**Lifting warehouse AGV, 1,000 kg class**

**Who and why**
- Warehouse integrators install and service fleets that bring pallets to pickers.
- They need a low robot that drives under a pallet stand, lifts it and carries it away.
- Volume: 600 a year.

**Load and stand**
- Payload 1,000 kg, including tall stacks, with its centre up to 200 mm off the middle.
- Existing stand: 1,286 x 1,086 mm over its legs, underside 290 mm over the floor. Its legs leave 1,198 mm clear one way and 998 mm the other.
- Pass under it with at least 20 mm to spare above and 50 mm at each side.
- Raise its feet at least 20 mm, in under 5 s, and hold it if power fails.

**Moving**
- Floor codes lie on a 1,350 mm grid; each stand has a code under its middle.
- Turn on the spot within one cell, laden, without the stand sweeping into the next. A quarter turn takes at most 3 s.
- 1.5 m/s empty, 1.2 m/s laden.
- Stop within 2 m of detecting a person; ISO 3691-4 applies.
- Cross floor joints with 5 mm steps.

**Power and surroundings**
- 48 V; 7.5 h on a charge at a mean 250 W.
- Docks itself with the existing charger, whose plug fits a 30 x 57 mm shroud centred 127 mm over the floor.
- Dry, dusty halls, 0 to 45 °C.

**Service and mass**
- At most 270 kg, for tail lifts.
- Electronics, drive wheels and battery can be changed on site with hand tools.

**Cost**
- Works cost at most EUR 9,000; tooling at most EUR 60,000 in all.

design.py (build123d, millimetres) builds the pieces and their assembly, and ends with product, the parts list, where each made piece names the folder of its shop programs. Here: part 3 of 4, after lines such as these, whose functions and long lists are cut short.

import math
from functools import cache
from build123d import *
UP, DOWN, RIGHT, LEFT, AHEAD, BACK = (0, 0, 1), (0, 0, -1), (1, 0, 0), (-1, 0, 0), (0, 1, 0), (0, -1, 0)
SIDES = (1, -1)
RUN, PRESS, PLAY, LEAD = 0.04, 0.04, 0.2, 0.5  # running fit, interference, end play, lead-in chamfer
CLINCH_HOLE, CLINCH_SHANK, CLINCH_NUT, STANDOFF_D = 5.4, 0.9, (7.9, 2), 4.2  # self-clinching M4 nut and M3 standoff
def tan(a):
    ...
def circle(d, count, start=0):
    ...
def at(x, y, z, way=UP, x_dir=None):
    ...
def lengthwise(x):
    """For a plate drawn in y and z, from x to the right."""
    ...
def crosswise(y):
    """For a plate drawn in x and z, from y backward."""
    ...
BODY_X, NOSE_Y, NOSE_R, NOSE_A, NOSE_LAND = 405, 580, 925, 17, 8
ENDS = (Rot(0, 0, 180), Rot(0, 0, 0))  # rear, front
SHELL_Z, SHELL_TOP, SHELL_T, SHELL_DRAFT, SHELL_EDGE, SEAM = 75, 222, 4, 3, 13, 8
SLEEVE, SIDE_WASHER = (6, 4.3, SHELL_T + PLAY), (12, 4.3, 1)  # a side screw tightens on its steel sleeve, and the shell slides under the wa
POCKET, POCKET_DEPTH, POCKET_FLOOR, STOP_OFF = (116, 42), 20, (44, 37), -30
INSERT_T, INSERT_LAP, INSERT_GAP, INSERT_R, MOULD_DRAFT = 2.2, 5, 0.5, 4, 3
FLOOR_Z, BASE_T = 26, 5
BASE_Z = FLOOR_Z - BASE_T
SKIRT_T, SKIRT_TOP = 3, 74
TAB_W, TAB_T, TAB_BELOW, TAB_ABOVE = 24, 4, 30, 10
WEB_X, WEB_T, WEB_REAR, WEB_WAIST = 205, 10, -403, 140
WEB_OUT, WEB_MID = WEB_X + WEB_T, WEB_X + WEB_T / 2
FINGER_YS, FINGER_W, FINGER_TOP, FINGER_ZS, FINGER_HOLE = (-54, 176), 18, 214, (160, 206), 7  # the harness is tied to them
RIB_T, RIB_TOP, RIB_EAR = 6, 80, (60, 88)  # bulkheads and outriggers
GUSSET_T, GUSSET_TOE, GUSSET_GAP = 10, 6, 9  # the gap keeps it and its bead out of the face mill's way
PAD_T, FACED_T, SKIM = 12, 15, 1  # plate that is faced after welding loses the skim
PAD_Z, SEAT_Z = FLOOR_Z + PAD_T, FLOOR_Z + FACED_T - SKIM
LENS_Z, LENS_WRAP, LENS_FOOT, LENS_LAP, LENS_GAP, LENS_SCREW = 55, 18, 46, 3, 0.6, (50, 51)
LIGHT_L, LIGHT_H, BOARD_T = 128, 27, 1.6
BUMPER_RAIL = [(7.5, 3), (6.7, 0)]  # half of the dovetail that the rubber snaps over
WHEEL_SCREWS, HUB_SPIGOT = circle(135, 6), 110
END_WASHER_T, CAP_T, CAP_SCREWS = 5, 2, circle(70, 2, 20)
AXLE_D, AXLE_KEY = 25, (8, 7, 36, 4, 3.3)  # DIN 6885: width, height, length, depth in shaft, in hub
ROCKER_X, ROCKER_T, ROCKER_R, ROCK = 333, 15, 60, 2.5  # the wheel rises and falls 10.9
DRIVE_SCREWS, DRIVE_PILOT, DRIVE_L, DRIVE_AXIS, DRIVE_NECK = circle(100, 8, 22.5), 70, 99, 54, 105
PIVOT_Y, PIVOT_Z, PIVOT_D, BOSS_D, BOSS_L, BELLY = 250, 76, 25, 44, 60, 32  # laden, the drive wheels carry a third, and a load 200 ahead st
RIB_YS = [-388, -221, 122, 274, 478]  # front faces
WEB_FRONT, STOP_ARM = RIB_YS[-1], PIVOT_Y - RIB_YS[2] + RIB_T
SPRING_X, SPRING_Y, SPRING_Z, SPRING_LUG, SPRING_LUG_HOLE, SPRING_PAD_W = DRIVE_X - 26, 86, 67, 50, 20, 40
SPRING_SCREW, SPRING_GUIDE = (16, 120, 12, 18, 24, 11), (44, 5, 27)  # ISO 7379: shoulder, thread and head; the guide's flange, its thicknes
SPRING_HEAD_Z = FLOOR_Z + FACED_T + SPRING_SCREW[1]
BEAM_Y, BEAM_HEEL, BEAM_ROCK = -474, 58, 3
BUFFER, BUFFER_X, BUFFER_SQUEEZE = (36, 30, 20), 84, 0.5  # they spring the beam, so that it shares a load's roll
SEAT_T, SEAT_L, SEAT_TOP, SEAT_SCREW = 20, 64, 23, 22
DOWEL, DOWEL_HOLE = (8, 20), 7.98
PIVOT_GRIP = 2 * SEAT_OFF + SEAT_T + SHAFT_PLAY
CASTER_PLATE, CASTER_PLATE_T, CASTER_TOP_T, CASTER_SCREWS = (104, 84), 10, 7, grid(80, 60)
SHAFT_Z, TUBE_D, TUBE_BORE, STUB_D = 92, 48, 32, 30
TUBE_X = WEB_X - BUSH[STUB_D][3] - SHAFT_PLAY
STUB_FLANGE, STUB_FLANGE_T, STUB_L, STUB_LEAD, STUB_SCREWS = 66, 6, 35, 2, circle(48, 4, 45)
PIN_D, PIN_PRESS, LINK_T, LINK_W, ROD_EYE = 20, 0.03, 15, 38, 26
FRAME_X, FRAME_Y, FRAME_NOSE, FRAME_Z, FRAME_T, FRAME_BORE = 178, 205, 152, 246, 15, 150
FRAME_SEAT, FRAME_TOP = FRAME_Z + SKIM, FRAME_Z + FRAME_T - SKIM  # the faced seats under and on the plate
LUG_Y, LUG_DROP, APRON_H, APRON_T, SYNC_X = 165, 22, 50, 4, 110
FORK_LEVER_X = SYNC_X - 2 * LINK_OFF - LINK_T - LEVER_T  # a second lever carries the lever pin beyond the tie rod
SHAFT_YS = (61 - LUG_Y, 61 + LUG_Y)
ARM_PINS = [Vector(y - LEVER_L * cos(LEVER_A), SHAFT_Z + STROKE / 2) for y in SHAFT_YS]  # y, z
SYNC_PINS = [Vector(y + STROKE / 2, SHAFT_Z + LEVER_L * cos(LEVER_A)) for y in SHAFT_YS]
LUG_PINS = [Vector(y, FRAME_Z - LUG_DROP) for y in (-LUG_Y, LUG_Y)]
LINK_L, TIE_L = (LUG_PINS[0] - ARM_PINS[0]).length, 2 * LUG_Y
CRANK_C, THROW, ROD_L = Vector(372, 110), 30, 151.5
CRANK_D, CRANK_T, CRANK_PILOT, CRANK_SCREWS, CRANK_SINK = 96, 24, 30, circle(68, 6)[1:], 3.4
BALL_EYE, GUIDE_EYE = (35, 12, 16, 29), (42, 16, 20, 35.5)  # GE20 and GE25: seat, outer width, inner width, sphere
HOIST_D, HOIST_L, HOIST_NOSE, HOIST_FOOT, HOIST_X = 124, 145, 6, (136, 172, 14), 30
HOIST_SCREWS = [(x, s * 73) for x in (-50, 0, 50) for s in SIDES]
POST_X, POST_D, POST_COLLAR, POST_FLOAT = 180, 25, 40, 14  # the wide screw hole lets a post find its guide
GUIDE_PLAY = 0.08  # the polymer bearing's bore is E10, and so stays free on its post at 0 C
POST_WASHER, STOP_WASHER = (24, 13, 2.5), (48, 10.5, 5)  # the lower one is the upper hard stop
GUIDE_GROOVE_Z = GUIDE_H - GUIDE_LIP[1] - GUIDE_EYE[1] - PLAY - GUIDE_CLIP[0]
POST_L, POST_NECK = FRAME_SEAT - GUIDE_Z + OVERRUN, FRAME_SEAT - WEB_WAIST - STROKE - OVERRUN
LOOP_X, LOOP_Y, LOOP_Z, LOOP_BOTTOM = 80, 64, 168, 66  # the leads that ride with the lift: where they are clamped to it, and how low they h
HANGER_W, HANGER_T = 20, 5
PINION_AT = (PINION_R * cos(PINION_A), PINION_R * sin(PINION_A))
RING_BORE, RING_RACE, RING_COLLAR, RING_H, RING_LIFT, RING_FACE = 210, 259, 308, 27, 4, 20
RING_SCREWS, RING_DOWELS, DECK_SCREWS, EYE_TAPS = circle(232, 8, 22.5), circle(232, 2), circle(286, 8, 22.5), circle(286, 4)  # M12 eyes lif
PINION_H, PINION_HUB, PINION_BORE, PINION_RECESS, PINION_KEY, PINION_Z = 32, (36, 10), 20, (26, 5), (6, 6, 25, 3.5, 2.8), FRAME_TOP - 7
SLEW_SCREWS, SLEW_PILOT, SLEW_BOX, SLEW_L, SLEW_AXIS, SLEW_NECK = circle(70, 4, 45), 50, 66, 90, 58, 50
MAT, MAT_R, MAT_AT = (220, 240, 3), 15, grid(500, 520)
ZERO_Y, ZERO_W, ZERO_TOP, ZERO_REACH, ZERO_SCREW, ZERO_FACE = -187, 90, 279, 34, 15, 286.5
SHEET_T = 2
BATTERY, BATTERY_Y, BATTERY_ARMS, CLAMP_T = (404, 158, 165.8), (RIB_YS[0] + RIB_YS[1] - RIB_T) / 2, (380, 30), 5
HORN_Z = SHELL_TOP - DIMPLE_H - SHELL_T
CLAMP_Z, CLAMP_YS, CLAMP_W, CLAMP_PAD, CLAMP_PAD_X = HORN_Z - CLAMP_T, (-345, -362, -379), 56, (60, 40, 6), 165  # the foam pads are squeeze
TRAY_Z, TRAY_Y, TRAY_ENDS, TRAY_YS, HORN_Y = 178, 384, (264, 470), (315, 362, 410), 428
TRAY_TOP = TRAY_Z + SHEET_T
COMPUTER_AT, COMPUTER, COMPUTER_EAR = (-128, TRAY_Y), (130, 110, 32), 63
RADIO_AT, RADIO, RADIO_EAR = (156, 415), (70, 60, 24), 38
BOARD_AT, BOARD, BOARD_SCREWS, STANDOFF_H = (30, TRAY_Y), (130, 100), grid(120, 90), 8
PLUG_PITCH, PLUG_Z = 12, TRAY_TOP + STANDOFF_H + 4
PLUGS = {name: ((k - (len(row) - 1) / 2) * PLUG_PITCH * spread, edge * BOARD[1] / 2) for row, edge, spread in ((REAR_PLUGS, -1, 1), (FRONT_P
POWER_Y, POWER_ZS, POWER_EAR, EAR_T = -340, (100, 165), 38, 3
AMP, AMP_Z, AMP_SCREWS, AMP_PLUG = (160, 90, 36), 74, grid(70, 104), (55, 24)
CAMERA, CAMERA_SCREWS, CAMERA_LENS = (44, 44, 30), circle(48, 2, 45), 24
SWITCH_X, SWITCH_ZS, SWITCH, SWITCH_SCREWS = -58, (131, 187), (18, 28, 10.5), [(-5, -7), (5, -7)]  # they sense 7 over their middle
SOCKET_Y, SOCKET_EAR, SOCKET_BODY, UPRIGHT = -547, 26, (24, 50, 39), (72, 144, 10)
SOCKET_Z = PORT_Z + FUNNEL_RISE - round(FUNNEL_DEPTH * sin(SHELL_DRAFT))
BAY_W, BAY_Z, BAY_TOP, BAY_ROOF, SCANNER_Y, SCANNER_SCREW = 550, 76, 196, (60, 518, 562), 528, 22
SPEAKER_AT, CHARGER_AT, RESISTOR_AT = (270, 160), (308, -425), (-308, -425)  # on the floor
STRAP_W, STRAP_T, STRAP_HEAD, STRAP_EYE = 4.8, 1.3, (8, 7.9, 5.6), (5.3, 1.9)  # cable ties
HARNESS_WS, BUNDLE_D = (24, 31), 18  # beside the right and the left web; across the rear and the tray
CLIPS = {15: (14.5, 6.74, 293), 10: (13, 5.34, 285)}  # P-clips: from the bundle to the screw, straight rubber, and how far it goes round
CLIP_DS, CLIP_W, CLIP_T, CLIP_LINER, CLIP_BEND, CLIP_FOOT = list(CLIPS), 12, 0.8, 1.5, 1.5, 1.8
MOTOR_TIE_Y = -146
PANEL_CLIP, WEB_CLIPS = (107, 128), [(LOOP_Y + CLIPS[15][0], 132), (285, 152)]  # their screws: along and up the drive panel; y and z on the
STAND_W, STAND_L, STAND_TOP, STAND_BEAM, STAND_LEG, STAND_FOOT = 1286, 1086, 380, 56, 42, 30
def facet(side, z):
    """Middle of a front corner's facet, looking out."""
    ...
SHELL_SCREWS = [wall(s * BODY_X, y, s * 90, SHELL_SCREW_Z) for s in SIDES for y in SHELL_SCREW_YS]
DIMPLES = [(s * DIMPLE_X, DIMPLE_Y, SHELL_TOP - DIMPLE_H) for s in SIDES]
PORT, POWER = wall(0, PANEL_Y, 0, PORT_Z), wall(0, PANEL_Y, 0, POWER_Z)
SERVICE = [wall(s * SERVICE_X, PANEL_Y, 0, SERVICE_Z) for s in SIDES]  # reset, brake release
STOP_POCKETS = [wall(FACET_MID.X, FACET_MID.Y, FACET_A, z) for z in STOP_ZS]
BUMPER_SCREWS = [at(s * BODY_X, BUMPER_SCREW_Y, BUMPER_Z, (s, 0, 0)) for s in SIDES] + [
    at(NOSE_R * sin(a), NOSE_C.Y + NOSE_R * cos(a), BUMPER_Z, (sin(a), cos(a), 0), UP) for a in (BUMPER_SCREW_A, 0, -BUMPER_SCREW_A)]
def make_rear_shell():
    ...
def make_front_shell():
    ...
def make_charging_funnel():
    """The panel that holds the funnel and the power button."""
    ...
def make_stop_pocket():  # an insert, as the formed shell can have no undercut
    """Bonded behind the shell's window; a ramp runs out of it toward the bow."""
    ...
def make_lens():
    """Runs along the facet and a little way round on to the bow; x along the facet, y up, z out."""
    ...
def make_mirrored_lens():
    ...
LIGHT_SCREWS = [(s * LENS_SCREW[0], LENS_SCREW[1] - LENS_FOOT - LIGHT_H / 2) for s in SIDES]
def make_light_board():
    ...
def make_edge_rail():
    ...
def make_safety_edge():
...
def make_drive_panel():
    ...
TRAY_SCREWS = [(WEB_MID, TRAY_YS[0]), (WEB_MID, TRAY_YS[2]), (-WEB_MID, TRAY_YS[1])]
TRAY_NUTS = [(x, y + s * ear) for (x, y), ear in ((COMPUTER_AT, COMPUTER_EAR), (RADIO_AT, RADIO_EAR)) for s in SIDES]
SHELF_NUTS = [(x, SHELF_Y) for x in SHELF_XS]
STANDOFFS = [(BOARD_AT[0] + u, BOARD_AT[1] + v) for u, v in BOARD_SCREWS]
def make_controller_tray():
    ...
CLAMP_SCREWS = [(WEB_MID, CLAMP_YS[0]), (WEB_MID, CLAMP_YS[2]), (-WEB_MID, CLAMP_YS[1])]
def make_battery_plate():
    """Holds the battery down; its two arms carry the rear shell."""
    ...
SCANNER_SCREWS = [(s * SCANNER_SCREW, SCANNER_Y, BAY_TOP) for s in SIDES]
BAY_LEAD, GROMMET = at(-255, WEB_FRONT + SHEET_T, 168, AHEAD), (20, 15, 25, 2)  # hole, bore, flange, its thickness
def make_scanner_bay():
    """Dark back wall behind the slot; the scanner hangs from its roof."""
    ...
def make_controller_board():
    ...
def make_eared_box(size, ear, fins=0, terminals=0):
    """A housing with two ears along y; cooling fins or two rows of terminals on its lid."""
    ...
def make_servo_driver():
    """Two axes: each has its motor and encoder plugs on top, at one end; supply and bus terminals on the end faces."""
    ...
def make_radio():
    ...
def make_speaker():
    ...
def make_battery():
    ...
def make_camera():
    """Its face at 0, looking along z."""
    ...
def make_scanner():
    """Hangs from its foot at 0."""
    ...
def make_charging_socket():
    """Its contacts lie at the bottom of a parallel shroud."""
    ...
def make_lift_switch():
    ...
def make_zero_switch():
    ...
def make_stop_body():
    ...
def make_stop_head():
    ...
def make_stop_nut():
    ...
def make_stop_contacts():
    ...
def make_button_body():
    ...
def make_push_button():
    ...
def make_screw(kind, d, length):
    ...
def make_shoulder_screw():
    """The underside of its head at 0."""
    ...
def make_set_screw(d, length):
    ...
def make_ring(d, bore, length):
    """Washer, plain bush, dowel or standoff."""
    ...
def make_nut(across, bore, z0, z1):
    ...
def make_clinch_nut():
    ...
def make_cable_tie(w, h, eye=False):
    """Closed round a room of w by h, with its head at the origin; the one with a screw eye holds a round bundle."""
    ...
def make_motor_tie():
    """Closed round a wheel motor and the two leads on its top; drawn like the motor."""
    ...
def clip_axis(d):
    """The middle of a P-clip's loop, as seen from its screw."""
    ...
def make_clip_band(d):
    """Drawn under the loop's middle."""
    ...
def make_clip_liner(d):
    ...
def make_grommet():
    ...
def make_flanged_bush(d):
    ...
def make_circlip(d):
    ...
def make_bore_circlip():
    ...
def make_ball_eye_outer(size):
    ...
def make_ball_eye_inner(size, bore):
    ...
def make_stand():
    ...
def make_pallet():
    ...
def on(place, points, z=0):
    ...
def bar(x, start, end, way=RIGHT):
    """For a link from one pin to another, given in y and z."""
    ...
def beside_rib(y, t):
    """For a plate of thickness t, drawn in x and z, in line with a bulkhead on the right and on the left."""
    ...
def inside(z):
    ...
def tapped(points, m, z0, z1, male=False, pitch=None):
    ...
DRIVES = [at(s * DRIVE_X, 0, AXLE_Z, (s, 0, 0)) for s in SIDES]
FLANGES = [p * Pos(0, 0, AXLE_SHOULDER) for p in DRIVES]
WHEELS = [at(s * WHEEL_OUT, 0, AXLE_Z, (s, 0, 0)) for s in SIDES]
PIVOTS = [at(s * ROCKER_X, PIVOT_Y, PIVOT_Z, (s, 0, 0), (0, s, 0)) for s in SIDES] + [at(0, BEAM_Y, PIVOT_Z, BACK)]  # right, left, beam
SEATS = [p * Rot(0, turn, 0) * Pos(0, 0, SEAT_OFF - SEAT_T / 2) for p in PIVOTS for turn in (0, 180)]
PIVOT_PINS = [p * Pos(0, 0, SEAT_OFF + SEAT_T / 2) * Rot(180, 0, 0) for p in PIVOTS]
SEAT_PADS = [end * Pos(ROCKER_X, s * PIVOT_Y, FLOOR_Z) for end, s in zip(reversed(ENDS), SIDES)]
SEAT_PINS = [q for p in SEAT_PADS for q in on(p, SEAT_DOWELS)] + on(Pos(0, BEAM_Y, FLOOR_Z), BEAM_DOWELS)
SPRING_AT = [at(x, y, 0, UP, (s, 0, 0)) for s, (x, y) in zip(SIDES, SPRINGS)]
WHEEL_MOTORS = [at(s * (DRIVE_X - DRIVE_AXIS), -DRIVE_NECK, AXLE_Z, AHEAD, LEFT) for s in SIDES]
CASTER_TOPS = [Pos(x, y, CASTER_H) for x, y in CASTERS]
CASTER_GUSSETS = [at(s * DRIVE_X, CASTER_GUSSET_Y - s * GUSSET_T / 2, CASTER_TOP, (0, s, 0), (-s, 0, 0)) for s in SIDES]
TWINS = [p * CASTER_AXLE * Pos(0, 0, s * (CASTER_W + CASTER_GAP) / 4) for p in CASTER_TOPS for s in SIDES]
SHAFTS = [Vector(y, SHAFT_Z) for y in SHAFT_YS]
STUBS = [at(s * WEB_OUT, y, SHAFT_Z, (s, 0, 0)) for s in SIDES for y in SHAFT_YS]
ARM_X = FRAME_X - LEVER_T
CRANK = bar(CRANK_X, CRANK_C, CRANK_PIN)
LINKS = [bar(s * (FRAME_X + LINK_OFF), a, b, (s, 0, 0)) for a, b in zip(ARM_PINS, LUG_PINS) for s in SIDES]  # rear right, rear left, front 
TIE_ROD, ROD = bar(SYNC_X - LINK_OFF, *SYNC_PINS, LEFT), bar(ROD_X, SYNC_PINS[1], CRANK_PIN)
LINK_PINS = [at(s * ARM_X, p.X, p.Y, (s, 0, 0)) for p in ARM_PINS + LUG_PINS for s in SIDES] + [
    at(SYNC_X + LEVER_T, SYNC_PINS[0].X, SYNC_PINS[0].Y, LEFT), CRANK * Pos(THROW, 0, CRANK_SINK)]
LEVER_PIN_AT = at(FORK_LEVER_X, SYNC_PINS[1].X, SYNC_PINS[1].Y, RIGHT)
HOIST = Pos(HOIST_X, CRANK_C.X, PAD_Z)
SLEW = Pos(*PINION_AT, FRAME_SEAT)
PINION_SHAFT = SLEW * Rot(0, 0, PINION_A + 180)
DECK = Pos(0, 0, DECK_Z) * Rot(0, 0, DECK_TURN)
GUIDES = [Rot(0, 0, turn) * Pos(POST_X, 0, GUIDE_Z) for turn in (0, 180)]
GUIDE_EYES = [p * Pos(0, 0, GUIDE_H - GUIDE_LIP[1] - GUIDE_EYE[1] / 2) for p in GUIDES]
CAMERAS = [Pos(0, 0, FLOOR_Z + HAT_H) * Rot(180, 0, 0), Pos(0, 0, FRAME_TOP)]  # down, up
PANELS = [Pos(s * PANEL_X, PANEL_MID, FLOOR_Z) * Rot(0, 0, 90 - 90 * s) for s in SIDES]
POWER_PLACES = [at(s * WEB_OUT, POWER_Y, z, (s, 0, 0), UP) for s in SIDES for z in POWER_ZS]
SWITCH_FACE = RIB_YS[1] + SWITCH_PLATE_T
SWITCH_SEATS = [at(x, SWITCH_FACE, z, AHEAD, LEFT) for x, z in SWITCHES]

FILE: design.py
STOPS = [end * p * Pos(STOP_OFF, 0, -POCKET_DEPTH) for end, p in zip(ENDS, STOP_POCKETS)]
POWER_AT, SOCKET_AT = ENDS[0] * POWER, at(0, SOCKET_Y, SOCKET_Z, BACK)
LIGHTS = [end * facet(s, LENS_FOOT + LIGHT_H / 2) * Pos(0, 0, -2 * SKIRT_T - BOARD_T) for end in ENDS for s in SIDES]
LIGHT_SEATS = [q * inside(0) for p in LIGHTS for q in on(p, LIGHT_SCREWS)]
SLEEVE_SEATS = [end * p * Pos(0, 0, -SHELL_T) for end in ENDS for p in SHELL_SCREWS]
EDGE_SEATS, DIMPLE_SEATS = ([end * p for end in ENDS for p in places] for places in (BUMPER_SCREWS, [Pos(*p) for p in DIMPLES]))
DRIVER_SEATS, UNIT_SEATS = [p * q for p in PANELS for q in AMP_NUTS], on(Pos(0, 0, TRAY_TOP), TRAY_NUTS)
PANEL_CLIPS, SHELF_SEATS = [p * q for p, q in zip(PANELS, CLIP_NUTS)], on(Pos(0, 0, TRAY_TOP), SHELF_NUTS)
FIXED_CLIPS = [at(s * WEB_X, *WEB_CLIPS[0], (-s, 0, 0)) for s in SIDES]  # the right and the left loop hang between these and the riding ones
RIDING_CLIPS = [at(s * LOOP_X, (p * clip_axis(d)).position.Y, LOOP_Z, (0, s, 0), (-s, 0, 0)) * clip_axis(d).inverse() for s, p, d in zip(SIDES, FIXED_CLIPS, CLIP_DS)]
SCANNER_CLIP = at(-WEB_OUT, *WEB_CLIPS[1], LEFT, DOWN)
CLIP_SEATS = [*FIXED_CLIPS, *RIDING_CLIPS, SCANNER_CLIP]
LARGE_CLIPS, SMALL_CLIPS = ([p * Pos(-CLIPS[d][0], 0, 0) for p in (FIXED_CLIPS[k], RIDING_CLIPS[k], *more)] for k, (d, more) in enumerate(zip(CLIP_DS, (PANEL_CLIPS, [SCANNER_CLIP]))))
FEET = on(Pos(0, 0, FLOOR_Z), HAT_FEET + PANEL_FEET, SHEET_T)
STRAP_BITE = math.sqrt(FINGER_HOLE**2 - STRAP_W**2) / 2
HARNESS_H = FINGER_ZS[1] - FINGER_ZS[0] - 2 * STRAP_BITE
HARNESS_TIES = [[at(s * (WEB_OUT + w), y, FINGER_ZS[0] + STRAP_BITE, UP, (-s, 0, 0)) for y in FINGER_YS] for s, w in zip(SIDES, HARNESS_WS)]
EYE_SEATS = [at(x, RIB_YS[0] - RIB_T, z, BACK) for x, z in RIB_TAPS] + [at(*FRAME_TIE, FRAME_Z, DOWN, AHEAD), at(-RIB_EAR[0], RIB_YS[2] - RIB_T, RIB_EAR[1], BACK, LEFT)]
BUNDLE_TIES = [p * at(0, STRAP_HEAD[2] + STRAP_EYE[0], (STRAP_T + STRAP_HEAD[0]) / 2, AHEAD, UP) for p in EYE_SEATS + SHELF_SEATS]

if __name__ == "__main__":
    cap, button, sunk = (lambda d, length, kind=kind: make_screw(kind, d, length) for kind in ("ISO4762", "ISO7380", "ISO10642"))
    copies = lambda piece, places: [place * piece for place in places]
    assembly = Compound(children=[
        Pos(0, 0, BASE_Z) * make_base_plate(),  # Base plate-1
        *copies(make_side_web(), [lengthwise(WEB_X), lengthwise(-WEB_OUT)]),  # Side web

        *copies(make_bulkhead(), map(crosswise, RIB_YS)),  # Bulkhead
        *copies(make_outrigger(), beside_rib(RIB_YS[2], RIB_T)),  # Outrigger
        *copies(make_seat_pad(), SEAT_PADS),  # Seat pad
        *copies(make_seat_gusset(), beside_rib(RIB_YS[3], GUSSET_T)),  # Seat gusset
        *copies(make_spring_pad(), [p * Pos(0, 0, FLOOR_Z) for p in SPRING_AT]),  # Spring pad
        *copies(make_shaft_rest(), [at(x, y, SHAFT_Z, RIGHT) for x in (WEB_X - WEB_T, -WEB_X) for y in SHAFT_YS]),  # Shaft rest
        SOCKET_AT * Pos(0, 0, -UPRIGHT[2]) * make_socket_upright(),  # Socket upright-1
        Pos(0, BEAM_Y, FLOOR_Z) * make_beam_pad(),  # Beam pad-1
        Pos(0, BATTERY_Y, FLOOR_Z) * make_battery_floor(),  # Battery floor-1
        Pos(HOIST_X, CRANK_C.X, FLOOR_Z) * make_lift_pad(),  # Lift pad-1
        *copies(make_skirt(), ENDS),  # Skirt
        *copies(make_clinch_nut(), [p * inside(SKIRT_T) for p in EDGE_SEATS]),  # Skirt nut
        *copies(make_wheel_arch(), [end * lengthwise(BODY_X - SKIRT_T) for end in ENDS]),  # Wheel arch
        *copies(make_shell_tab(), [p * Pos(0, 0, -TAB_T) for p in SLEEVE_SEATS]),  # Shell tab
        ENDS[0] * make_rear_shell(),  # Rear shell-1
        ENDS[1] * make_front_shell(),  # Front shell-1
        ENDS[0] * PORT * make_charging_funnel(),  # Charging funnel-1
        *copies(make_stop_pocket(), [end * p for end, p in zip(ENDS, STOP_POCKETS)]),  # Stop pocket
        *copies(make_stop_body(), STOPS),  # Emergency stop body
        *copies(make_stop_head(), STOPS),  # Emergency stop head
        *copies(make_stop_nut(), STOPS),  # Emergency stop nut
        *copies(make_stop_contacts(), STOPS),  # Emergency stop contacts
        POWER_AT * make_button_body(),  # Power switch-1
        POWER_AT * make_push_button(),  # Power button-1
        POWER_AT * make_nut(25, 22, -INSERT_T - 3, -INSERT_T),  # Power switch nut-1
        SERVICE[0] * make_button_body(),  # Reset switch-1
        SERVICE[0] * make_push_button(),  # Reset button-1
        SERVICE[0] * make_nut(25, 22, -SHELL_T - 3, -SHELL_T),  # Reset switch nut-1
        SERVICE[1] * make_button_body(),  # Brake release switch-1
        SERVICE[1] * make_push_button(),  # Brake release button-1
        SERVICE[1] * make_nut(25, 22, -SHELL_T - 3, -SHELL_T),  # Brake release switch nut-1
        *copies(make_ring(*SLEEVE), SLEEVE_SEATS),  # Shell sleeve
        *copies(make_ring(*SIDE_WASHER), [p * Pos(0, 0, SLEEVE[2]) for p in SLEEVE_SEATS]),  # Shell side washer
        *copies(button(4, 10), [p * Pos(0, 0, SLEEVE[2] + SIDE_WASHER[2]) for p in SLEEVE_SEATS]),  # Shell side screw
        *copies(make_ring(15, 5.3, 1), DIMPLE_SEATS),  # Shell washer
        *copies(button(5, 10), [p * Pos(0, 0, 1) for p in DIMPLE_SEATS]),  # Shell top screw
        *copies(make_lens(), [end * facet(1, 0) for end in ENDS]),  # Lens
        *copies(make_mirrored_lens(), [end * facet(-1, 0) for end in ENDS]),  # Mirrored lens
        *copies(make_light_board(), LIGHTS),  # Light board
        *copies(make_ring(7, 3.2, 0.5), LIGHT_SEATS),  # Light washer
        *copies(button(3, 8), [p * Pos(0, 0, 0.5) for p in LIGHT_SEATS]),  # Light screw
        *copies(make_safety_edge(), ENDS),  # Safety edge
        *copies(make_edge_rail(), ENDS),  # Edge rail
        *copies(sunk(4, 10), [p * Pos(0, 0, BUMPER_RAIL[0][1]) for p in EDGE_SEATS]),  # Edge screw, thread lock
        *copies(make_rocker_arm(), [lengthwise(s * ROCKER_X - ROCKER_T / 2) for s in SIDES]),  # Rocker arm
        *copies(make_spring_lug(), [p * Pos(0, 0, SPRING_Z - ROCKER_T) for p in SPRING_AT]),  # Spring lug
        *copies(make_wheel_spring(), [p * Pos(0, 0, SPRING_Z) for p in SPRING_AT]),  # Wheel spring
        *copies(make_spring_guide(), [p * Pos(0, 0, SPRING_HEAD_Z) for p in SPRING_AT]),  # Spring guide
        *copies(make_shoulder_screw(), [p * Pos(0, 0, SPRING_HEAD_Z) for p in SPRING_AT]),  # Spring screw, thread lock
        crosswise(BEAM_Y + ROCKER_T / 2) * make_caster_beam(),  # Caster beam-1
        *copies(make_buffer(), [Pos(s * BUFFER_X, BEAM_Y, SEAT_Z) for s in SIDES]),  # Beam buffer
        *copies(make_pivot_boss(), PIVOTS),  # Pivot boss
        *copies(make_flanged_bush(PIVOT_D), [p * Rot(turn, 0, 0) * Pos(0, 0, BOSS_L / 2) for p in PIVOTS for turn in (0, 180)]),  # Pivot bush
        *copies(make_pivot_seat(), SEATS),  # Pivot seat
        *copies(cap(10, 70), [p * q for p in SEATS for q in SEAT_HOLES]),  # Seat screw
        *copies(make_ring(DOWEL[0], 0, DOWEL[1]), [p * Pos(0, 0, FACED_T - SKIM - DOWEL[1] / 2) for p in SEAT_PINS]),  # Seat dowel
        *copies(make_pivot_pin(), PIVOT_PINS),  # Pivot pin
        *copies(make_set_screw(6, LOCK_L), [p * SEAT_LOCK * Pos(0, 0, (PIVOT_D - RUN) / 2 + LOCK_L - SEAT_TOP) for p in SEATS]),  # Pin set screw
        *copies(make_circlip(PIVOT_D), [p * Pos(0, 0, PIVOT_GRIP) for p in PIVOT_PINS]),  # Pivot circlip
        *copies(make_caster_plate(), CASTER_TOPS),  # Caster plate
        *copies(make_caster_gusset(), CASTER_GUSSETS),  # Caster gusset
        *copies(make_caster_top(), CASTER_TOPS),  # Caster top
        *copies(make_caster_fork(), CASTER_TOPS),  # Caster fork
        *copies(make_caster_wheel(), TWINS),  # Caster wheel
        *copies(cap(8, 16), [q * inside(CASTER_TOP_T) for p in CASTER_TOPS for q in on(p, CASTER_SCREWS)]),  # Caster screw
        *copies(make_wheel_gearbox(), DRIVES),  # Wheel gearbox
        *copies(make_servo(SERVO_750), WHEEL_MOTORS),  # Wheel servo motor
        *copies(make_motor_tie(), [p * Pos(0, 0, MOTOR_TIE_Y + DRIVE_NECK) for p in WHEEL_MOTORS]),  # Motor tie
        *copies(make_output_shaft(AXLE_D, 45 - RUN, 40, AXLE_SHOULDER, AXLE_END, AXLE_KEY, AXLE_KEY_Z, 10), DRIVES),  # Wheel output shaft
        *copies(cap(8, 30), [q for p in DRIVES for q in on(p, DRIVE_SCREWS, ROCKER_T)]),  # Gearbox screw
        *copies(make_key(AXLE_KEY), [p * key_place(AXLE_D, AXLE_KEY, AXLE_KEY_Z) for p in DRIVES]),  # Wheel key
        *copies(make_wheel_flange(), FLANGES),  # Wheel flange
        *copies(make_ring(34, 10.5, END_WASHER_T), [p * Pos(0, 0, FLANGE_SEAT) for p in FLANGES]),  # Axle washer
        *copies(button(10, 25), [p * Pos(0, 0, FLANGE_SEAT + END_WASHER_T) for p in FLANGES]),  # Axle screw, thread lock
        *copies(make_wheel_centre(), WHEELS),  # Drive wheel
        *copies(make_wheel_tyre(), WHEELS),  # Tyre
        *copies(cap(8, 16), [q for p in WHEELS for q in on(p, WHEEL_SCREWS, -8)]),  # Wheel screw
        *copies(make_hub_cap(), [p * Pos(0, 0, FLANGE_L) for p in FLANGES]),  # Hub cap
        *copies(button(4, 8), [q for p in FLANGES for q in on(p, CAP_SCREWS, FLANGE_L + CAP_T)]),  # Hub cap screw, thread lock
        HOIST * make_lift_gearbox(),  # Lift gearbox-1
        at(HOIST_FACE - HOIST_L, CRANK_C.X, CRANK_C.Y, RIGHT) * make_servo(SERVO_750),  # Lift servo motor-1
        CRANK * make_lift_output(),  # Lift output flange-1
        *copies(cap(10, 25), on(HOIST, HOIST_SCREWS, HOIST_FOOT[2])),  # Lift gearbox screw
        CRANK * make_crank(),  # Crank-1
        *copies(cap(10, 25), on(CRANK, CRANK_SCREWS, CRANK_T - CRANK_BORE[1])),  # Crank screw
        ROD * make_connecting_rod(),  # Connecting rod-1
        ROD * Pos(ROD_L, 0, LINK_T / 2) * make_ball_eye_outer(BALL_EYE),  # Spherical bearing outer-1
        ROD * Pos(ROD_L, 0, LINK_T / 2) * make_ball_eye_inner(BALL_EYE, PIN_D),  # Spherical bearing inner-1
        *copies(make_lift_tube(), [at(0, y, SHAFT_Z, RIGHT) for y in SHAFT_YS]),  # Lift tube
        *copies(make_lift_lever(), [bar(x, c, pin) for c, a, b in zip(SHAFTS, ARM_PINS, SYNC_PINS) for x, pin in ((ARM_X, a), (-FRAME_X, a), (SYNC_X, b))] + [bar(FORK_LEVER_X, SHAFTS[1], SYNC_PINS[1])]),  # Lift lever
        *copies(make_flanged_bush(STUB_D), [at(s * TUBE_X, y, SHAFT_Z, (s, 0, 0)) for y in SHAFT_YS for s in SIDES]),  # Shaft bush
        *copies(make_short_shaft(), STUBS),  # Short shaft
        *copies(sunk(5, 16), [q for p in STUBS for q in on(p, STUB_SCREWS, STUB_FLANGE_T)]),  # Short shaft screw
        *copies(make_lift_link(), LINKS),  # Lift link
        TIE_ROD * make_tie_rod(),  # Tie rod-1
        *copies(make_flanged_bush(PIN_D), [p * Pos(x, 0, 0) * Rot(180, 0, 0) for p, xs in [*((p, (0, LINK_L)) for p in LINKS), (TIE_ROD, (0, TIE_L)), (ROD, (0,))] for x in xs]),  # Link bush
        *copies(make_link_pin(), LINK_PINS),  # Link pin
        LEVER_PIN_AT * make_lever_pin(),  # Lever pin-1
        *copies(make_circlip(PIN_D), [p * Pos(0, 0, LINK_GRIP) for p in LINK_PINS] + [LEVER_PIN_AT * Pos(0, 0, LEVER_GRIP)]),  # Link circlip
        *copies(make_guide_block(), GUIDES),  # Guide block
        *copies(make_ball_eye_outer(GUIDE_EYE), GUIDE_EYES),  # Guide bearing outer
        *copies(make_ball_eye_inner(GUIDE_EYE, POST_D + GUIDE_PLAY), GUIDE_EYES),  # Guide bearing inner
        *copies(make_bore_circlip(), [p * Pos(0, 0, GUIDE_GROOVE_Z) for p in GUIDES]),  # Guide circlip
        *copies(cap(8, 25), [p * q * Pos(0, 0, WEB_T) for p in GUIDES for q in GUIDE_TAPS]),  # Guide screw
        *copies(make_guide_post(), [Pos(x, y, FRAME_SEAT) for x, y in POSTS]),  # Guide post
        *copies(make_ring(*POST_WASHER), [Pos(x, y, FRAME_Z + FRAME_T) for x, y in POSTS]),  # Post washer
        *copies(make_ring(*STOP_WASHER), [at(x, y, FRAME_SEAT - POST_L, DOWN) for x, y in POSTS]),  # Stop washer
        *copies(cap(12, 35), [Pos(x, y, FRAME_Z + FRAME_T + POST_WASHER[2]) for x, y in POSTS]),  # Post screw, thread lock
        *copies(button(10, 20), [at(x, y, FRAME_SEAT - POST_L - STOP_WASHER[2], DOWN) for x, y in POSTS]),  # Stop screw, thread lock
        Pos(0, 0, FRAME_Z) * make_lift_plate(),  # Lift plate-1
        *copies(make_lift_lug(), [at(x, p.X, p.Y, RIGHT) for p in LUG_PINS for x in (ARM_X, -FRAME_X)]),  # Lift lug
        at(0, APRON_T - FRAME_Y, FRAME_Z, BACK) * make_apron(),  # Apron-1
        *copies(make_cable_hanger(), [p * Pos(0, 0, -HANGER_T) for p in RIDING_CLIPS]),  # Cable hanger
        SLEW * make_turntable_gearbox(),  # Turntable gearbox-1
        SLEW * at(SLEW_NECK, 0, -SLEW_AXIS, LEFT, DOWN) * make_servo(SERVO_400),  # Turntable servo motor-1
        PINION_SHAFT * make_output_shaft(PINION_BORE, 30 - RUN, 30, SLEW_SHOULDER, SLEW_END, PINION_KEY, SLEW_KEY_Z, 8),  # Turntable output shaft-1
        *copies(cap(6, 16), on(SLEW, SLEW_SCREWS, FRAME_T - SKIM - SLEW_BORE[1])),  # Turntable motor screw
        PINION_SHAFT * key_place(PINION_BORE, PINION_KEY, SLEW_KEY_Z) * make_key(PINION_KEY),  # Pinion key-1
        PINION_SHAFT * Pos(0, 0, SLEW_SHOULDER) * make_pinion(),  # Pinion-1
        Pos(*PINION_AT, PINION_Z + PINION_H - PINION_RECESS[1]) * make_ring(24, 8.4, 2),  # Pinion washer-1
        Pos(*PINION_AT, PINION_Z + PINION_H - PINION_RECESS[1] + 2) * button(8, 20),  # Pinion screw, thread lock-1
        *copies(make_ring(DOWEL[0], 0, DOWEL[1]), [Pos(x, y, FRAME_TOP - DOWEL[1] / 2) for x, y in RING_DOWELS]),  # Dowel
        Pos(0, 0, FRAME_TOP) * make_slewing_inner(),  # Slewing bearing inner ring-1
        Pos(0, 0, FRAME_TOP + RING_LIFT) * make_slewing_gear(),  # Slewing bearing gear ring-1
        *copies(cap(8, 30), on(Pos(0, 0, FRAME_TOP), RING_SCREWS, RING_H - 9)),  # Slewing screw
        DECK * make_deck(),  # Deck-1
        *copies(sunk(8, 40), on(DECK, DECK_SCREWS)),  # Deck screw
        *copies(make_deck_pad(), on(DECK, MAT_AT)),  # Deck pad
        DECK * TARGET * button(5, 10),  # Zero target screw-1
        Location() * make_zero_bracket(),  # Zero bracket-1
        Pos(0, ZERO_Y, ZERO_FACE) * make_zero_switch(),  # Zero proximity switch-1
        *copies(make_nut(18, 12, 0, 6), [Pos(0, ZERO_Y, z) for z in (ZERO_TOP - SHEET_T - 6, ZERO_TOP)]),  # Zero switch nut
        *copies(button(5, 12), [Pos(0, 0, FRAME_Z) * p * Pos(0, 0, SHEET_T) for p in ZERO_TAPS]),  # Zero bracket screw, thread lock
        crosswise(SWITCH_FACE) * make_switch_plate(),  # Switch plate-1
        *copies(make_lift_switch(), SWITCH_SEATS[:2]),  # Lift proximity switch
        SWITCH_SEATS[2] * make_lift_switch(),  # Lift check switch-1
        *copies(button(3, 10), [at(x, RIB_YS[1], z, BACK) for x, z in SWITCH_HOLES]),  # Switch screw
        *copies(button(5, 8), [at(x, y, z, AHEAD) for y in (SWITCH_FACE, WEB_FRONT + SHEET_T) for x, z in RIB_TAPS]),  # Bulkhead screw, thread lock
        Pos(0, 0, FLOOR_Z) * make_camera_stool(),  # Camera stool-1
        Pos(0, 0, FRAME_TOP) * make_camera_bridge(),  # Camera bridge-1
        *copies(make_camera(), CAMERAS),  # Code camera
        *copies(button(3, 8), [q for p in CAMERAS for q in on(p, CAMERA_SCREWS, SHEET_T)]),  # Camera screw, thread lock
        *copies(button(4, 10), on(CAMERAS[1], BRIDGE_SCREWS, SHEET_T)),  # Bridge screw, thread lock
        *copies(make_ring(10, 5.3, 1), FEET),  # Foot washer
        *copies(button(5, 8), [p * Pos(0, 0, 1) for p in FEET]),  # Foot screw, thread lock
        *copies(make_drive_panel(), PANELS),  # Drive panel
        *copies(make_clinch_nut(), [p * inside(SHEET_T) for p in DRIVER_SEATS + PANEL_CLIPS]),  # Panel nut
        *copies(make_servo_driver(), [p * at(0, 0, AMP_Z, RIGHT) for p in PANELS]),  # Servo driver
        *copies(button(4, 8), [p * Pos(0, 0, EAR_T) for p in DRIVER_SEATS]),  # Driver screw, thread lock
        POWER_PLACES[0] * make_eared_box((46, 58, 56), POWER_EAR, terminals=2),  # Contactor-1
        POWER_PLACES[1] * make_eared_box((50, 62, 34), POWER_EAR, terminals=4),  # Fuse block-1
        POWER_PLACES[2] * make_eared_box((56, 62, 36), POWER_EAR, fins=6),  # DC converter-1
        POWER_PLACES[3] * make_eared_box((56, 62, 70), POWER_EAR, terminals=5),  # Safety controller-1
        *copies(button(4, 10), [p * Pos(0, s * POWER_EAR, EAR_T) for p in POWER_PLACES for s in SIDES]),  # Power screw
        Pos(0, 0, TRAY_Z) * make_controller_tray(),  # Controller tray-1
        Pos(*COMPUTER_AT, TRAY_TOP) * make_eared_box(COMPUTER, COMPUTER_EAR, fins=12),  # Navigation computer-1
        Pos(*RADIO_AT, TRAY_TOP) * make_radio(),  # WiFi client-1
        *copies(make_clinch_nut(), [p * inside(SHEET_T) for p in UNIT_SEATS + SHELF_SEATS]),  # Tray nut
        *copies(button(4, 8), [p * Pos(0, 0, EAR_T) for p in UNIT_SEATS]),  # Unit screw
        *copies(make_ring(STANDOFF_D, 3, SHEET_T + STANDOFF_H), on(Pos(0, 0, TRAY_Z), STANDOFFS)),  # Standoff
        Pos(*BOARD_AT, TRAY_TOP + STANDOFF_H) * make_controller_board(),  # Controller board-1
        *copies(button(3, 8), on(Pos(0, 0, TRAY_TOP), STANDOFFS, STANDOFF_H + BOARD_T)),  # Board screw
        *copies(button(5, 12), on(Pos(0, 0, TRAY_TOP), TRAY_SCREWS) + on(Pos(0, 0, HORN_Z), CLAMP_SCREWS)),  # Plate screw, thread lock
        Location() * make_scanner_bay(),  # Scanner bay-1
        Pos(0, SCANNER_Y, BAY_TOP - SHEET_T) * make_scanner(),  # Laser scanner-1
        *copies(button(5, 8), [Pos(*p) for p in SCANNER_SCREWS]),  # Scanner screw
        BAY_LEAD * make_grommet(),  # Grommet-1
        SOCKET_AT * make_charging_socket(),  # Charging socket-1
        *copies(button(4, 10), on(SOCKET_AT, SOCKET_TAPS, EAR_T)),  # Socket screw
        Pos(*SPEAKER_AT, FLOOR_Z) * make_speaker(),  # Speaker-1
        at(*CHARGER_AT, FLOOR_Z, UP, AHEAD) * make_eared_box((44, 56, 44), POWER_EAR, terminals=2),  # Charge contactor-1
        at(*RESISTOR_AT, FLOOR_Z, UP, AHEAD) * make_eared_box((44, 62, 24), POWER_EAR, fins=5),  # Brake resistor-1
        *copies(button(4, 8), on(Pos(0, 0, FLOOR_Z), UNIT_FEET, EAR_T)),  # Floor screw
        Pos(0, BATTERY_Y, PAD_Z) * make_battery(),  # Battery-1
        Pos(0, 0, CLAMP_Z) * make_battery_plate(),  # Battery plate-1
        *copies(make_battery_pad(), [Pos(s * CLAMP_PAD_X, CLAMP_YS[1], CLAMP_Z - CLAMP_PAD[2]) for s in SIDES]),  # Battery pad
        *copies(make_cable_tie(WEB_T + HARNESS_WS[0], HARNESS_H), HARNESS_TIES[0]),  # Right harness tie
        *copies(make_cable_tie(WEB_T + HARNESS_WS[1], HARNESS_H), HARNESS_TIES[1]),  # Left harness tie
        *copies(make_cable_tie(BUNDLE_D, BUNDLE_D, eye=True), BUNDLE_TIES),  # Bundle tie
        *copies(button(5, 8), [p * Pos(0, 0, STRAP_EYE[1]) for p in EYE_SEATS]),  # Tie screw
        *copies(button(4, 8), [p * Pos(0, 0, STRAP_EYE[1]) for p in SHELF_SEATS]),  # Tray tie screw

        *copies(make_clip_band(CLIP_DS[0]), LARGE_CLIPS),  # Large clip
        *copies(make_clip_liner(CLIP_DS[0]), LARGE_CLIPS),  # Large clip liner
        *copies(make_clip_band(CLIP_DS[1]), SMALL_CLIPS),  # Small clip
        *copies(make_clip_liner(CLIP_DS[1]), SMALL_CLIPS),  # Small clip liner
        *copies(button(5, 8), [p * Pos(0, 0, CLIP_FOOT) for p in CLIP_SEATS]),  # Clip screw
        *copies(button(4, 8), [p * Pos(0, 0, CLIP_FOOT) for p in PANEL_CLIPS]),  # Panel clip screw
        Location() * make_stand(),  # Pallet stand-1
        Pos(0, 0, STAND_TOP) * make_pallet(),  # Pallet-1
    ])

    def named(piece, *numbers):
        return [f"{piece}-{k}" for k in numbers]

    def run(piece, first, last):
        return named(piece, *range(first, last + 1))

    def nth(piece, k, each):
        """The k-th set of so many copies."""
        return run(piece, (k - 1) * each + 1, k * each)

    def way(place, sign=1):
        return [round(sign * v, 5) for v in Plane(place).z_dir]

    def put(names, direction=UP, travel=400):
        return {"put": [names] if isinstance(names, str) else names, "from": list(direction), "travel": travel}

    def each(piece, places, travel=40, sign=1, first=1):
        """One step a copy, along its own axis."""
        return [put(f"{piece}-{k}", way(p, sign), travel) for k, p in enumerate(places, first)]

    def fit(group, steps, direction=UP, travel=400):
        """Built on the bench, then put in."""
        return [{"group": group, "steps": steps}, put("@" + group, direction, travel)]

    def hinge(name, base, point, axis, **more):
        return {"name": name, "type": "hinge", "on": base, "moves": more.pop("moves", name), "at": list(point), "axis": list(axis), **more}

    def made(material, finish, *names):
        return {n: {"folder": n.lower().replace(" ", "_"), "material": material, "finish": finish} for n in names}

    def bought(name, material, finish, grams, **more):
        return {"bought": name, "material": material, "finish": finish, "grams": grams, **more}

    def screws(size, *names, finish="blackened steel"):
        return {n: {"bought": size, "finish": finish} for n in names}

    def cable(d, finish, *corners, start="chassis", riding=0):
        """Straight runs between corners, which are rounded to 3.5 diameters or to a fourth figure; so many of them ride with the body named."""
        points = [Vector(*tuple(c)[:3]) for c in corners]
        ways = [(b - a).normalized() for a, b in zip(points, points[1:])]
        through = [(start, points[0], ways[0])]
        for k, (corner, a, b) in enumerate(zip(points[1:], ways, ways[1:]), 1):
            back = max(2, (*corners[k], 3.5 * d)[3] * tan(a.get_angle(b) / 2))
            for body, p, w in ((start if k <= riding else "chassis", corner - a * back, a), (start if k < riding else "chassis", corner + b * back, b)):
                through += [(body, p, w)] * ((p - through[-1][1]).length > 1)
        through.append(("chassis", points[-1], ways[-1]))
        return {"d": d, "finish": finish, "through": [[body, [round(v, 1) for v in p], [round(v, 3) for v in w]] for body, p, w in through]}

    def behind(place, *depths):
        return [(place * Pos(0, 0, -depth)).position for depth in depths]

    def lane(side, k, *ys):
        """The k-th lane of the harness that runs outside a side web."""
        return [(side * (WEB_OUT + 6 + 7 * (k // 3)), y, PLUG_Z - 7 + 7 * (k % 3)) for y in ys]

    def in_tie(k, u=0, v=0):
        return (BUNDLE_TIES[k] * Pos(BUNDLE_D / 2 + u, 0, BUNDLE_D / 2 + v)).position

    def across(y, z, u, v):
        """From right to left behind the first bulkhead; u, v is the place in the tied bundle."""
        middle = in_tie(0, u, v)
        return [(180, y, z), (100, middle.Y, middle.Z), (-100, middle.Y, middle.Z), (-180, y, z)]

    def on_tray(k, *xs):
        """The k-th place in the bundle that is tied across the controller tray."""
        middle = in_tie(-1, *[(0, 0), *circle(BUNDLE_D - 5.5, 7)][k])
        return [(x, middle.Y, middle.Z) for x in xs]

    def plug(name, y):
        """Into a socket of the controller board, from y."""
        u, v = PLUGS[name]
        return [(BOARD_AT[0] + u, y, PLUG_Z), (BOARD_AT[0] + u, BOARD_AT[1] + v, PLUG_Z)]

    def through_bay(u, v, *ys):
        return [(BAY_LEAD.position.X + u, y, BAY_LEAD.position.Z + v) for y in ys]

    def to_board(name, side, k, start):
        along, socket = lane(side, k, start, FRAME_Y), plug(name, 0)[1]
        return [*along, *on_tray(k, along[0][0], socket[0]), socket]

    def switch_lead(z):
        return [(SWITCH_X - SWITCH[0] / 2, -214, z), (-85, -214, z), (-110, -224, z)]

    def to_safety(x, z):
        """Over the left web's waist, back along it at x, and into the safety controller."""
        return [(x, -224, z), (x, -262, z), (x - 8, -282, z), (x - 8, -309, z)]

    def light_lead(k, *corners):
        """Up from a light board's plug, and on inside the corner; each point is a height and a depth behind the board."""
        return [(LIGHTS[k] * Pos(0, z - LENS_FOOT - LIGHT_H / 2, -depth)).position for z, depth in ((LENS_FOOT + LIGHT_H - 2, 3), *corners)]

    def hanging(k, off):
        """A loop from a riding clip to a fixed one, off beside their middles; it rolls through the stroke, and its bottom sinks half as far as the lift."""
        a, b = ((p[k] * clip_axis(CLIP_DS[k])).position for p in (RIDING_CLIPS, FIXED_CLIPS))
        return [(v.X, v.Y + off, LOOP_BOTTOM, abs(b.X - a.X) / 2) for v in (a, b)]

    def wheel_loop(side, inner, z, outer):
        """From the tie on a wheel motor round to the clip on the drive panel, past x = inner and x = outer; the rocker only twists it."""
        r, high = (outer - inner) / 2, (PANEL_CLIPS[0] * clip_axis(CLIP_DS[0])).position
        apex = MOTOR_TIE_Y + 6 + r
        return [(side * inner, MOTOR_TIE_Y - 8, z), (side * inner, apex, z, r), (side * outer, apex, high.Z, r), (side * outer, high.Y - 16, high.Z)]

    POWER_LEAD, SIGNAL, RED, DARK = "orange rubber", "grey rubber", "red rubber", "black rubber"
    S355, S235, BLACK, ZINC, ORANGE, GREY = "structural steel S355", "mild steel S235", "#1d1e22 paint", "zinc steel", "#ee5a28 paint", "#5b5e66 paint"
    LINED = "mild steel strip with sintered bronze and PTFE lining"
    WHEEL_UNIT = "right-angle planetary gearmotor 20:1, servo 48 V 750 W 3000 rpm with encoder and 3.2 N m brake"
    LIFT_UNIT = "foot-mounted planetary gearmotor 400:1, servo 48 V 750 W 3000 rpm with absolute encoder and 3.2 N m brake"
    SLEW_UNIT = "right-angle planetary gearmotor 40:1, servo 48 V 400 W 3000 rpm with encoder and 1.3 N m brake"
    WHEEL, CASTER = "AGV drive wheel 200 x 50, polyurethane on aluminium, 600 kg", "AGV twin-wheel swivel castor 75 x 56, trail 30, crowned polyurethane, 500 kg"
    SLEWING = "sealed four-point slewing bearing 210 x 330 x 31, outer gear module 3, 108 teeth, static 190 kN"
    STOP, BUTTON = "emergency stop button 16 mm, 30 mm head, twist release, 2 NC", "stainless anti-vandal on/off switch M22 x 1, latching, 5 A, with ring light"
    RESET, RELEASE = "stainless anti-vandal reset button M22 x 1, momentary, 5 A, with ring light", "stainless anti-vandal brake release switch M22 x 1, latching, 5 A, with ring light"
    BALL, GUIDE = "spherical plain bearing GE20 20 x 35 x 16, PTFE lined", "self-aligning polymer plain bearing 25 x 42 x 20, for sliding shafts, 7 kN"
    EDGE = "pressure-sensitive safety edge 21 x 11 with its clip-on rail, 8.2 kohm, made to length"
    P_CLIP = "P-clip {} mm, band 12 wide, rubber-lined steel, M5"
    HANDS, CORNERS = ("right", "left"), ("front right", "front left", "rear right", "rear left")
    LINK_NAMES = [f"{end} {hand} link" for end in ("rear", "front") for hand in HANDS]
    TWIN_NAMES = [f"{corner} caster {k}" for corner in CORNERS for k in (1, 2)]
    BUTTONS = {"power button": POWER_AT, "reset button": SERVICE[0], "brake release button": SERVICE[1]}

    def carrier(k, arm, casters):
        """A rocker or the beam, with what is fast to it."""
        return [arm, f"Pivot boss-{k}", *nth("Pivot bush", k, 2), *[n for c in casters for n in (f"Caster plate-{c}", f"Caster top-{c}", *nth("Caster screw", c, 4))]]

    def carrier_steps(k, arm, casters):
        out, back = way(PIVOTS[k - 1]), way(PIVOTS[k - 1], -1)
        steps = [put(arm), put(f"Pivot boss-{k}", out, 80), put(named("Caster plate", *casters), DOWN, 150), *[put(f"Caster gusset-{k}", back, 40), put(f"Spring lug-{k}", back, 40)] * (k < 3),
                 put(f"Pivot bush-{2 * k - 1}", out, 40), put(f"Pivot bush-{2 * k}", back, 40)]
        for c in casters:
            steps += [put([f"Caster top-{c}", f"Caster fork-{c}", *nth("Caster wheel", c, 2)], DOWN, 150), put(nth("Caster screw", c, 4), DOWN, 120)]
        return steps + [put(f"Pivot seat-{2 * k - 1}", out, 60), put(f"Pivot seat-{2 * k}", back, 60), put(f"Pivot pin-{k}", out, 130), put(f"Pivot circlip-{k}", back, 20), put(nth("Pin set screw", k, 2), UP, 20)]

    def drive_steps(k):
        out, back = way(DRIVES[k - 1]), way(DRIVES[k - 1], -1)
        return [put([f"Wheel gearbox-{k}", f"Wheel servo motor-{k}", f"Wheel output shaft-{k}"], back, 120), put(nth("Gearbox screw", k, 8), out, 90), put(f"Wheel key-{k}", AHEAD, 15),
                put(f"Wheel flange-{k}", out, 80), put(f"Axle washer-{k}", out, 30), put(f"Axle screw, thread lock-{k}", out, 40), put([f"Drive wheel-{k}", f"Tyre-{k}"], out, 80),
                put(nth("Wheel screw", k, 6), out, 40), put(f"Hub cap-{k}", out, 20), put(nth("Hub cap screw, thread lock", k, 2), out, 20)]

    def link_group(name, link, place, bushes, direction=None):
        return fit(name, [put(link), put(named("Link bush", *bushes), way(place, -1), 30)], direction or way(place), 50)

    def shaft_steps(k):
        return [put(f"Lift tube-{k}"), *[put("Lift lever-7", RIGHT, 160)] * (k == 2), put(f"Lift lever-{3 * k}", RIGHT, 130), put(f"Lift lever-{3 * k - 2}", RIGHT, 80), put(f"Lift lever-{3 * k - 1}", LEFT, 80),
                put(f"Shaft bush-{2 * k - 1}", RIGHT, 40), put(f"Shaft bush-{2 * k}", LEFT, 40), put(f"Link pin-{2 * k - 1}", LEFT, 47), put(f"Link pin-{2 * k}", RIGHT, 60)]

    def guide_steps(k):
        return [put(f"Guide block-{k}"), put([f"Guide bearing outer-{k}", f"Guide bearing inner-{k}"], DOWN, 50), put(f"Guide circlip-{k}", DOWN, 20),
                put(f"Guide post-{k}", UP, 60), put(f"Stop washer-{k}", DOWN, 20), put(f"Stop screw, thread lock-{k}", DOWN, 40)]

    def clip_steps(clip, screw, seat):
        return [put([clip, *[clip.replace("-", " liner-")] * ("clip" in clip)], way(seat), 20), put(screw, way(seat), 20)]

    def button_steps(name, place):
        return [put([f"{name} switch-1", f"{name} button-1"], way(place), 60), put(f"{name} switch nut-1", way(place, -1), 50)]

    def button_pieces(name, unit, wall):
        return {f"{name} switch": bought(unit, "stainless steel 304", "stainless steel", 29, threads=tapped([(0, 0)], 22, 0, -16, True, 1)),
                f"{name} button": bought(unit, "stainless steel 304", "stainless steel", 5),
                f"{name} switch nut": bought(unit, "nickel brass", "nickel", 5, threads=tapped([(0, 0)], 22, -wall, -wall - 3, False, 1))}

    def foot_steps(first, last):
        return [put(run(n, first, last)) for n in ("Foot washer", "Foot screw, thread lock")]

    def stop_steps(k):
        out, back = way(STOPS[k - 1]), way(STOPS[k - 1], -1)
        return [put(f"Stop pocket-{k}", back, 60), put([f"Emergency stop body-{k}", f"Emergency stop head-{k}"], out, 60), put(f"Emergency stop nut-{k}", back, 30), put(f"Emergency stop contacts-{k}", back, 30)]

    product = {
        "name": "Lifting warehouse AGV, 1000 kg",
        "yearly": 600,
        "pieces": {
            **made(S355, BLACK, "Base plate", "Side web", "Bulkhead", "Outrigger", "Seat pad", "Seat gusset", "Spring pad", "Beam pad", "Battery floor", "Lift pad", "Shaft rest", "Socket upright", "Wheel arch"),
            **made(S355, BLACK, "Rocker arm", "Spring lug", "Caster beam", "Pivot boss", "Caster plate", "Caster gusset"),
            **made(S235, BLACK, "Skirt", "Shell tab", "Hub cap", "Scanner bay"),
            **made(S355, GREY, "Lift plate", "Lift lug", "Apron", "Cable hanger", "Lift tube", "Lift lever"),
            **made(S355, ZINC, "Lift link", "Tie rod", "Connecting rod", "Pivot seat", "Spring guide", "Guide block"),
            **made(S235, ZINC, "Zero bracket", "Camera bridge", "Camera stool", "Switch plate", "Drive panel", "Controller tray", "Battery plate"),
            **made("alloy steel 42CrMo4", "ground steel", "Pivot pin", "Link pin", "Lever pin", "Short shaft", "Guide post", "Pinion"),
            **made("steel C45", "blackened steel", "Crank", "Wheel flange"),
            **made("spring steel", "blackened spring steel", "Wheel spring"),
            **made("aluminium A356", BLACK, "Deck"),  # heat treated to T6
            **made("ABS", ORANGE, "Rear shell", "Front shell", "Charging funnel", "Stop pocket"),
            **made("PC", "#1496ff plastic", "Lens", "Mirrored lens"),
            **made("rubber NBR", "black rubber", "Deck pad"),
            **made("foam", "black foam", "Battery pad"),
            **made("FR4", "green", "Controller board", "Light board"),
            "Wheel gearbox": bought(WHEEL_UNIT, "aluminium", "aluminium", 3700, threads=tapped(DRIVE_SCREWS, 8, 0, -18)),
            "Wheel servo motor": bought(WHEEL_UNIT, "aluminium", "black paint", 3100),
            "Wheel output shaft": bought(WHEEL_UNIT, "steel", "steel", 850, threads=tapped([(0, 0)], 10, AXLE_END, AXLE_END - 22)),
            "Lift gearbox": bought(LIFT_UNIT, "steel", "#3f4650 paint", 8600),
            "Lift servo motor": bought(LIFT_UNIT, "aluminium", "black paint", 3100),
            "Lift output flange": bought(LIFT_UNIT, "steel", "steel", 980, threads=tapped(circle(68, 6), 10, 0, -16)),
            "Turntable gearbox": bought(SLEW_UNIT, "aluminium", "aluminium", 1700, threads=tapped(SLEW_SCREWS, 6, 0, -14)),
            "Turntable servo motor": bought(SLEW_UNIT, "aluminium", "black paint", 1700),
            "Turntable output shaft": bought(SLEW_UNIT, "steel", "steel", 280, threads=tapped([(0, 0)], 8, SLEW_END, SLEW_END - 22)),
            "Drive wheel": bought(WHEEL, "aluminium", "#2b2d34 paint", 1080),
            "Tyre": bought(WHEEL, "polyurethane", "#26282e rubber", 360),
            "Caster top": bought(CASTER, "steel", ZINC, 720),
            "Caster fork": bought(CASTER, "steel", ZINC, 600),
            "Caster wheel": bought(CASTER, "polyurethane", "#3a2420 rubber", 290),
            "Beam buffer": bought("polyurethane buffer block 36 x 30 x 20, 90 Shore A", "polyurethane rubber", "#c9772a rubber", 26),
            "Slewing bearing inner ring": bought(SLEWING, "bearing steel", "blackened steel", 3650),
            "Slewing bearing gear ring": bought(SLEWING, "bearing steel", "blackened steel", 5750, threads=tapped(DECK_SCREWS, 8, RING_H, RING_H - 20)),
            "Spherical bearing outer": bought(BALL, "bearing steel", "ground steel", 30),
            "Spherical bearing inner": bought(BALL, "bearing steel", "ground steel", 35),
            "Link bush": bought("flanged composite bush 20 x 23 x 16.5, flange 30", LINED, "tin-plated steel", 16),
            "Pivot bush": bought("flanged composite bush 25 x 28 x 21.5, flange 35", LINED, "tin-plated steel", 24),
            "Shaft bush": bought("flanged composite bush 30 x 34 x 26, flange 42", LINED, "tin-plated steel", 46),
            "Guide bearing outer": bought(GUIDE, "PA6-GF30", "black plastic", 12),
            "Guide bearing inner": bought(GUIDE, "acetal (POM)", "#e6d9a0 plastic", 9),
            "Spring screw, thread lock": bought("shoulder screw 16 x 120, M12, ISO 7379, 12.9", "alloy steel", "blackened steel", 240, threads=tapped([(0, 0)], 12, -SPRING_SCREW[1], -SPRING_SCREW[1] - SPRING_SCREW[3], True)),
            "Link circlip": bought("shaft circlip DIN 471 20 x 1.2, groove 19 x 1.3", "spring steel", "blackened spring steel", 1.3, flexible=True),
            "Pivot circlip": bought("shaft circlip DIN 471 25 x 1.2, groove 23.9 x 1.3", "spring steel", "blackened spring steel", 1.9, flexible=True),
            "Guide circlip": bought("bore circlip DIN 472 42 x 1.75, groove 44.5 x 1.85", "spring steel", "blackened spring steel", 5.4, flexible=True),
            "Wheel key": bought("parallel key DIN6885 A 8 x 7 x 36, steel C45", "steel C45", "bright steel", 15),
            "Pinion key": bought("parallel key DIN6885 A 6 x 6 x 25, steel C45", "steel C45", "bright steel", 6.7),
            "Axle washer": bought("hardened shaft end washer 10.5 x 34 x 5", "steel C45", "blackened steel", 32),
            "Stop washer": bought("hardened shaft end washer 10.5 x 48 x 5", "steel C45", "blackened steel", 68),
            "Pinion washer": bought("large or penny washer ISO7093 M8, 24 x 2, zinc steel", "steel", ZINC, 6),
            "Shell washer": bought("large or penny washer ISO7093 M5, 15 x 1, zinc steel", "mild steel", ZINC, 1.21),
            "Shell side washer": bought("large or penny washer ISO7093 M4, 12 x 1, zinc steel", "mild steel", ZINC, 0.77),
            "Shell sleeve": bought("compression limiter for M4, 6 x 4.3 x 4.2, zinc steel", "mild steel", ZINC, 0.45),
            "Post washer": {"bought": "ISO7089 M12"}, "Foot washer": {"bought": "ISO7089 M5"}, "Light washer": {"bought": "NYLON M3"}, "Standoff": {"bought": "STANDOFF M3x10"},
            **{f"{n} nut": {"bought": "CLINCH M4"} for n in ("Skirt", "Panel", "Tray")},
            **{f"{n} harness tie": bought("nylon cable tie, 4.8 wide, 220 N, closed round web and harness", "pa66", "natural white nylon", 1.45) for n in ("Right", "Left")},
            "Bundle tie": bought("nylon cable tie, 4.8 wide, 220 N, with an eye for an M5 screw", "pa66", "natural white nylon", 1.53),
            "Motor tie": bought("nylon cable tie, 4.8 wide, 220 N, closed round motor and leads", "pa66", "natural white nylon", 2.5),
            **{f"{n} clip": bought(P_CLIP.format(d), "zinc steel", ZINC, grams) for n, d, grams in zip(("Large", "Small"), CLIP_DS, (6.6, 5.4))},
            **{f"{n} clip liner": bought(P_CLIP.format(d), "rubber", "black rubber", grams, flexible=True) for n, d, grams in zip(("Large", "Small"), CLIP_DS, (1.6, 1.1))},
            "Grommet": bought("rubber grommet for a 20 mm hole, 20 x 15, 2 mm panel", "rubber", "black rubber", 1.99, flexible=True),
            "Dowel": {"bought": "ISO2338 8x20"}, "Seat dowel": {"bought": "ISO2338 8x20"},
            "Zero switch nut": {"bought": "ISO4035 M12x1"},
            "Safety edge": bought(EDGE, "rubber EPDM", "#24252b rubber", 200),
            "Edge rail": bought(EDGE, "aluminium", "aluminium", 120),
            "Emergency stop body": bought(STOP, "pa6", "yellow plastic", 5, threads=tapped([(0, 0)], 16, -9.5, -0.5, True, 1)),
            "Emergency stop head": bought(STOP, "pa6", "red plastic", 6),
            "Emergency stop nut": bought(STOP, "pa6", "grey plastic", 1.5, threads=tapped([(0, 0)], 16, -INSERT_T - 4, -INSERT_T, False, 1)),
            "Emergency stop contacts": bought(STOP, "pa6", "grey plastic", 5),
            **button_pieces("Power", BUTTON, INSERT_T), **button_pieces("Reset", RESET, SHELL_T), **button_pieces("Brake release", RELEASE, SHELL_T),
            "Battery": bought("LiFePO4 battery pack 48 V 38.5 Ah with BMS, protection, thermistor and charge contactor output, 100 A peak", "steel", "#2f4f86 paint", 18000),
            "Charging socket": bought("docking charge socket 60 V 50 A, two power and four pilot contacts", "PA6-GF30", "black plastic", 110),
            "Servo driver": bought("two-axis servo driver 48 V 2 x 25 A, 60 A peak, CANopen, with precharge, brake chopper, ramp stop and peak-torque stop inputs, STO, encoder echo and brake outputs", "aluminium", "#34383f paint", 900),
            "Brake resistor": bought("aluminium-housed brake resistor 2.2 ohm, 50 W, 3 kJ a stop", "aluminium", "aluminium", 150),
            "Charge contactor": bought("two-pole DC contactor 60 V 50 A, normally open, coil 48 V with suppressor and mirror contact", "PA6-GF30", "black plastic", 220),
            "Contactor": bought("two-pole DC contactor 48 V 100 A, coil 24 V with suppressor and mirror contact", "PA6-GF30", "black plastic", 330),
            "Fuse block": bought("fuse block 58 V: 80 A drives, 40 A charger, 10 A controls", "PA6-GF30", "#b02a22 plastic", 140),
            "DC converter": bought("DC/DC converter 48 V to 24 V 150 W with remote on", "aluminium", "aluminium", 260),
            "Safety controller": bought("configurable safety controller 24 V 6 W, PL d, with edge, scanner, encoder and pulse-tested inputs, safe speed and direction, field switching, delayed outputs and CANopen", "PA6", "yellow plastic", 300),
            "Navigation computer": bought("passively cooled navigation computer 24 V 15 W with inertial unit", "aluminium", "aluminium", 620),
            "WiFi client": bought("industrial WiFi client 24 V 4 W with two antennas", "ABS", "dark grey plastic", 140),
            "Laser scanner": bought("safety laser scanner 24 V 4 W, 3 m protective and 10 m warning field, eight field sets, Ethernet", "PC", "black plastic", 260, threads=tapped([(s * SCANNER_SCREW, 0) for s in SIDES], 5, 0, -9)),
            "Code camera": bought("QR code reading camera 24 V 3 W with ring light", "aluminium", "black anodised aluminium", 120, threads=tapped(CAMERA_SCREWS, 3, 0, -8)),
            **{f"Lift {n} switch": bought(f"flat inductive proximity switch 18 x 28, 24 V PNP, normally {rest}, 5 mm", "PBT", "#2a9a5a plastic", 20, threads=tapped(SWITCH_SCREWS, 3, 0, SWITCH[2]))
               for n, rest in (("proximity", "open"), ("check", "closed"))},
            "Zero proximity switch": bought("inductive proximity switch M12 x 1, 24 V PNP, 4 mm", "nickel brass", "nickel", 30, threads=tapped([(0, 0)], 12, 0, -45, True, 1)),
            "Speaker": bought("voice annunciator speaker 24 V 3 W", "ABS", "black plastic", 90),
            "Pallet stand": bought("single-level pallet stand 1286 x 1086 x 350", "steel", "#c9d2e6 paint", 34000, prop=True),
            "Pallet": bought("plastic pallet 1200 x 1000 x 160", "HDPE", "#0a70e0 plastic", 17000, prop=True),
            # Every screw takes medium threadlocker, unless it passes through plastic; only some names say so
            **screws("ISO7380 M3x8", "Board screw", "Light screw", "Camera screw, thread lock"), **screws("ISO7380 M3x10", "Switch screw"),
            **screws("ISO7380 M4x8", "Driver screw, thread lock", "Unit screw", "Hub cap screw, thread lock", "Floor screw", "Tray tie screw", "Panel clip screw"),
            **screws("ISO7380 M4x10", "Shell side screw", "Bridge screw, thread lock", "Power screw", "Socket screw", finish=ZINC),
            **screws("ISO7380 M5x8", "Bulkhead screw, thread lock", "Foot screw, thread lock", "Scanner screw", "Tie screw", "Clip screw"), **screws("ISO7380 M5x10", "Shell top screw", "Zero target screw", finish=ZINC),
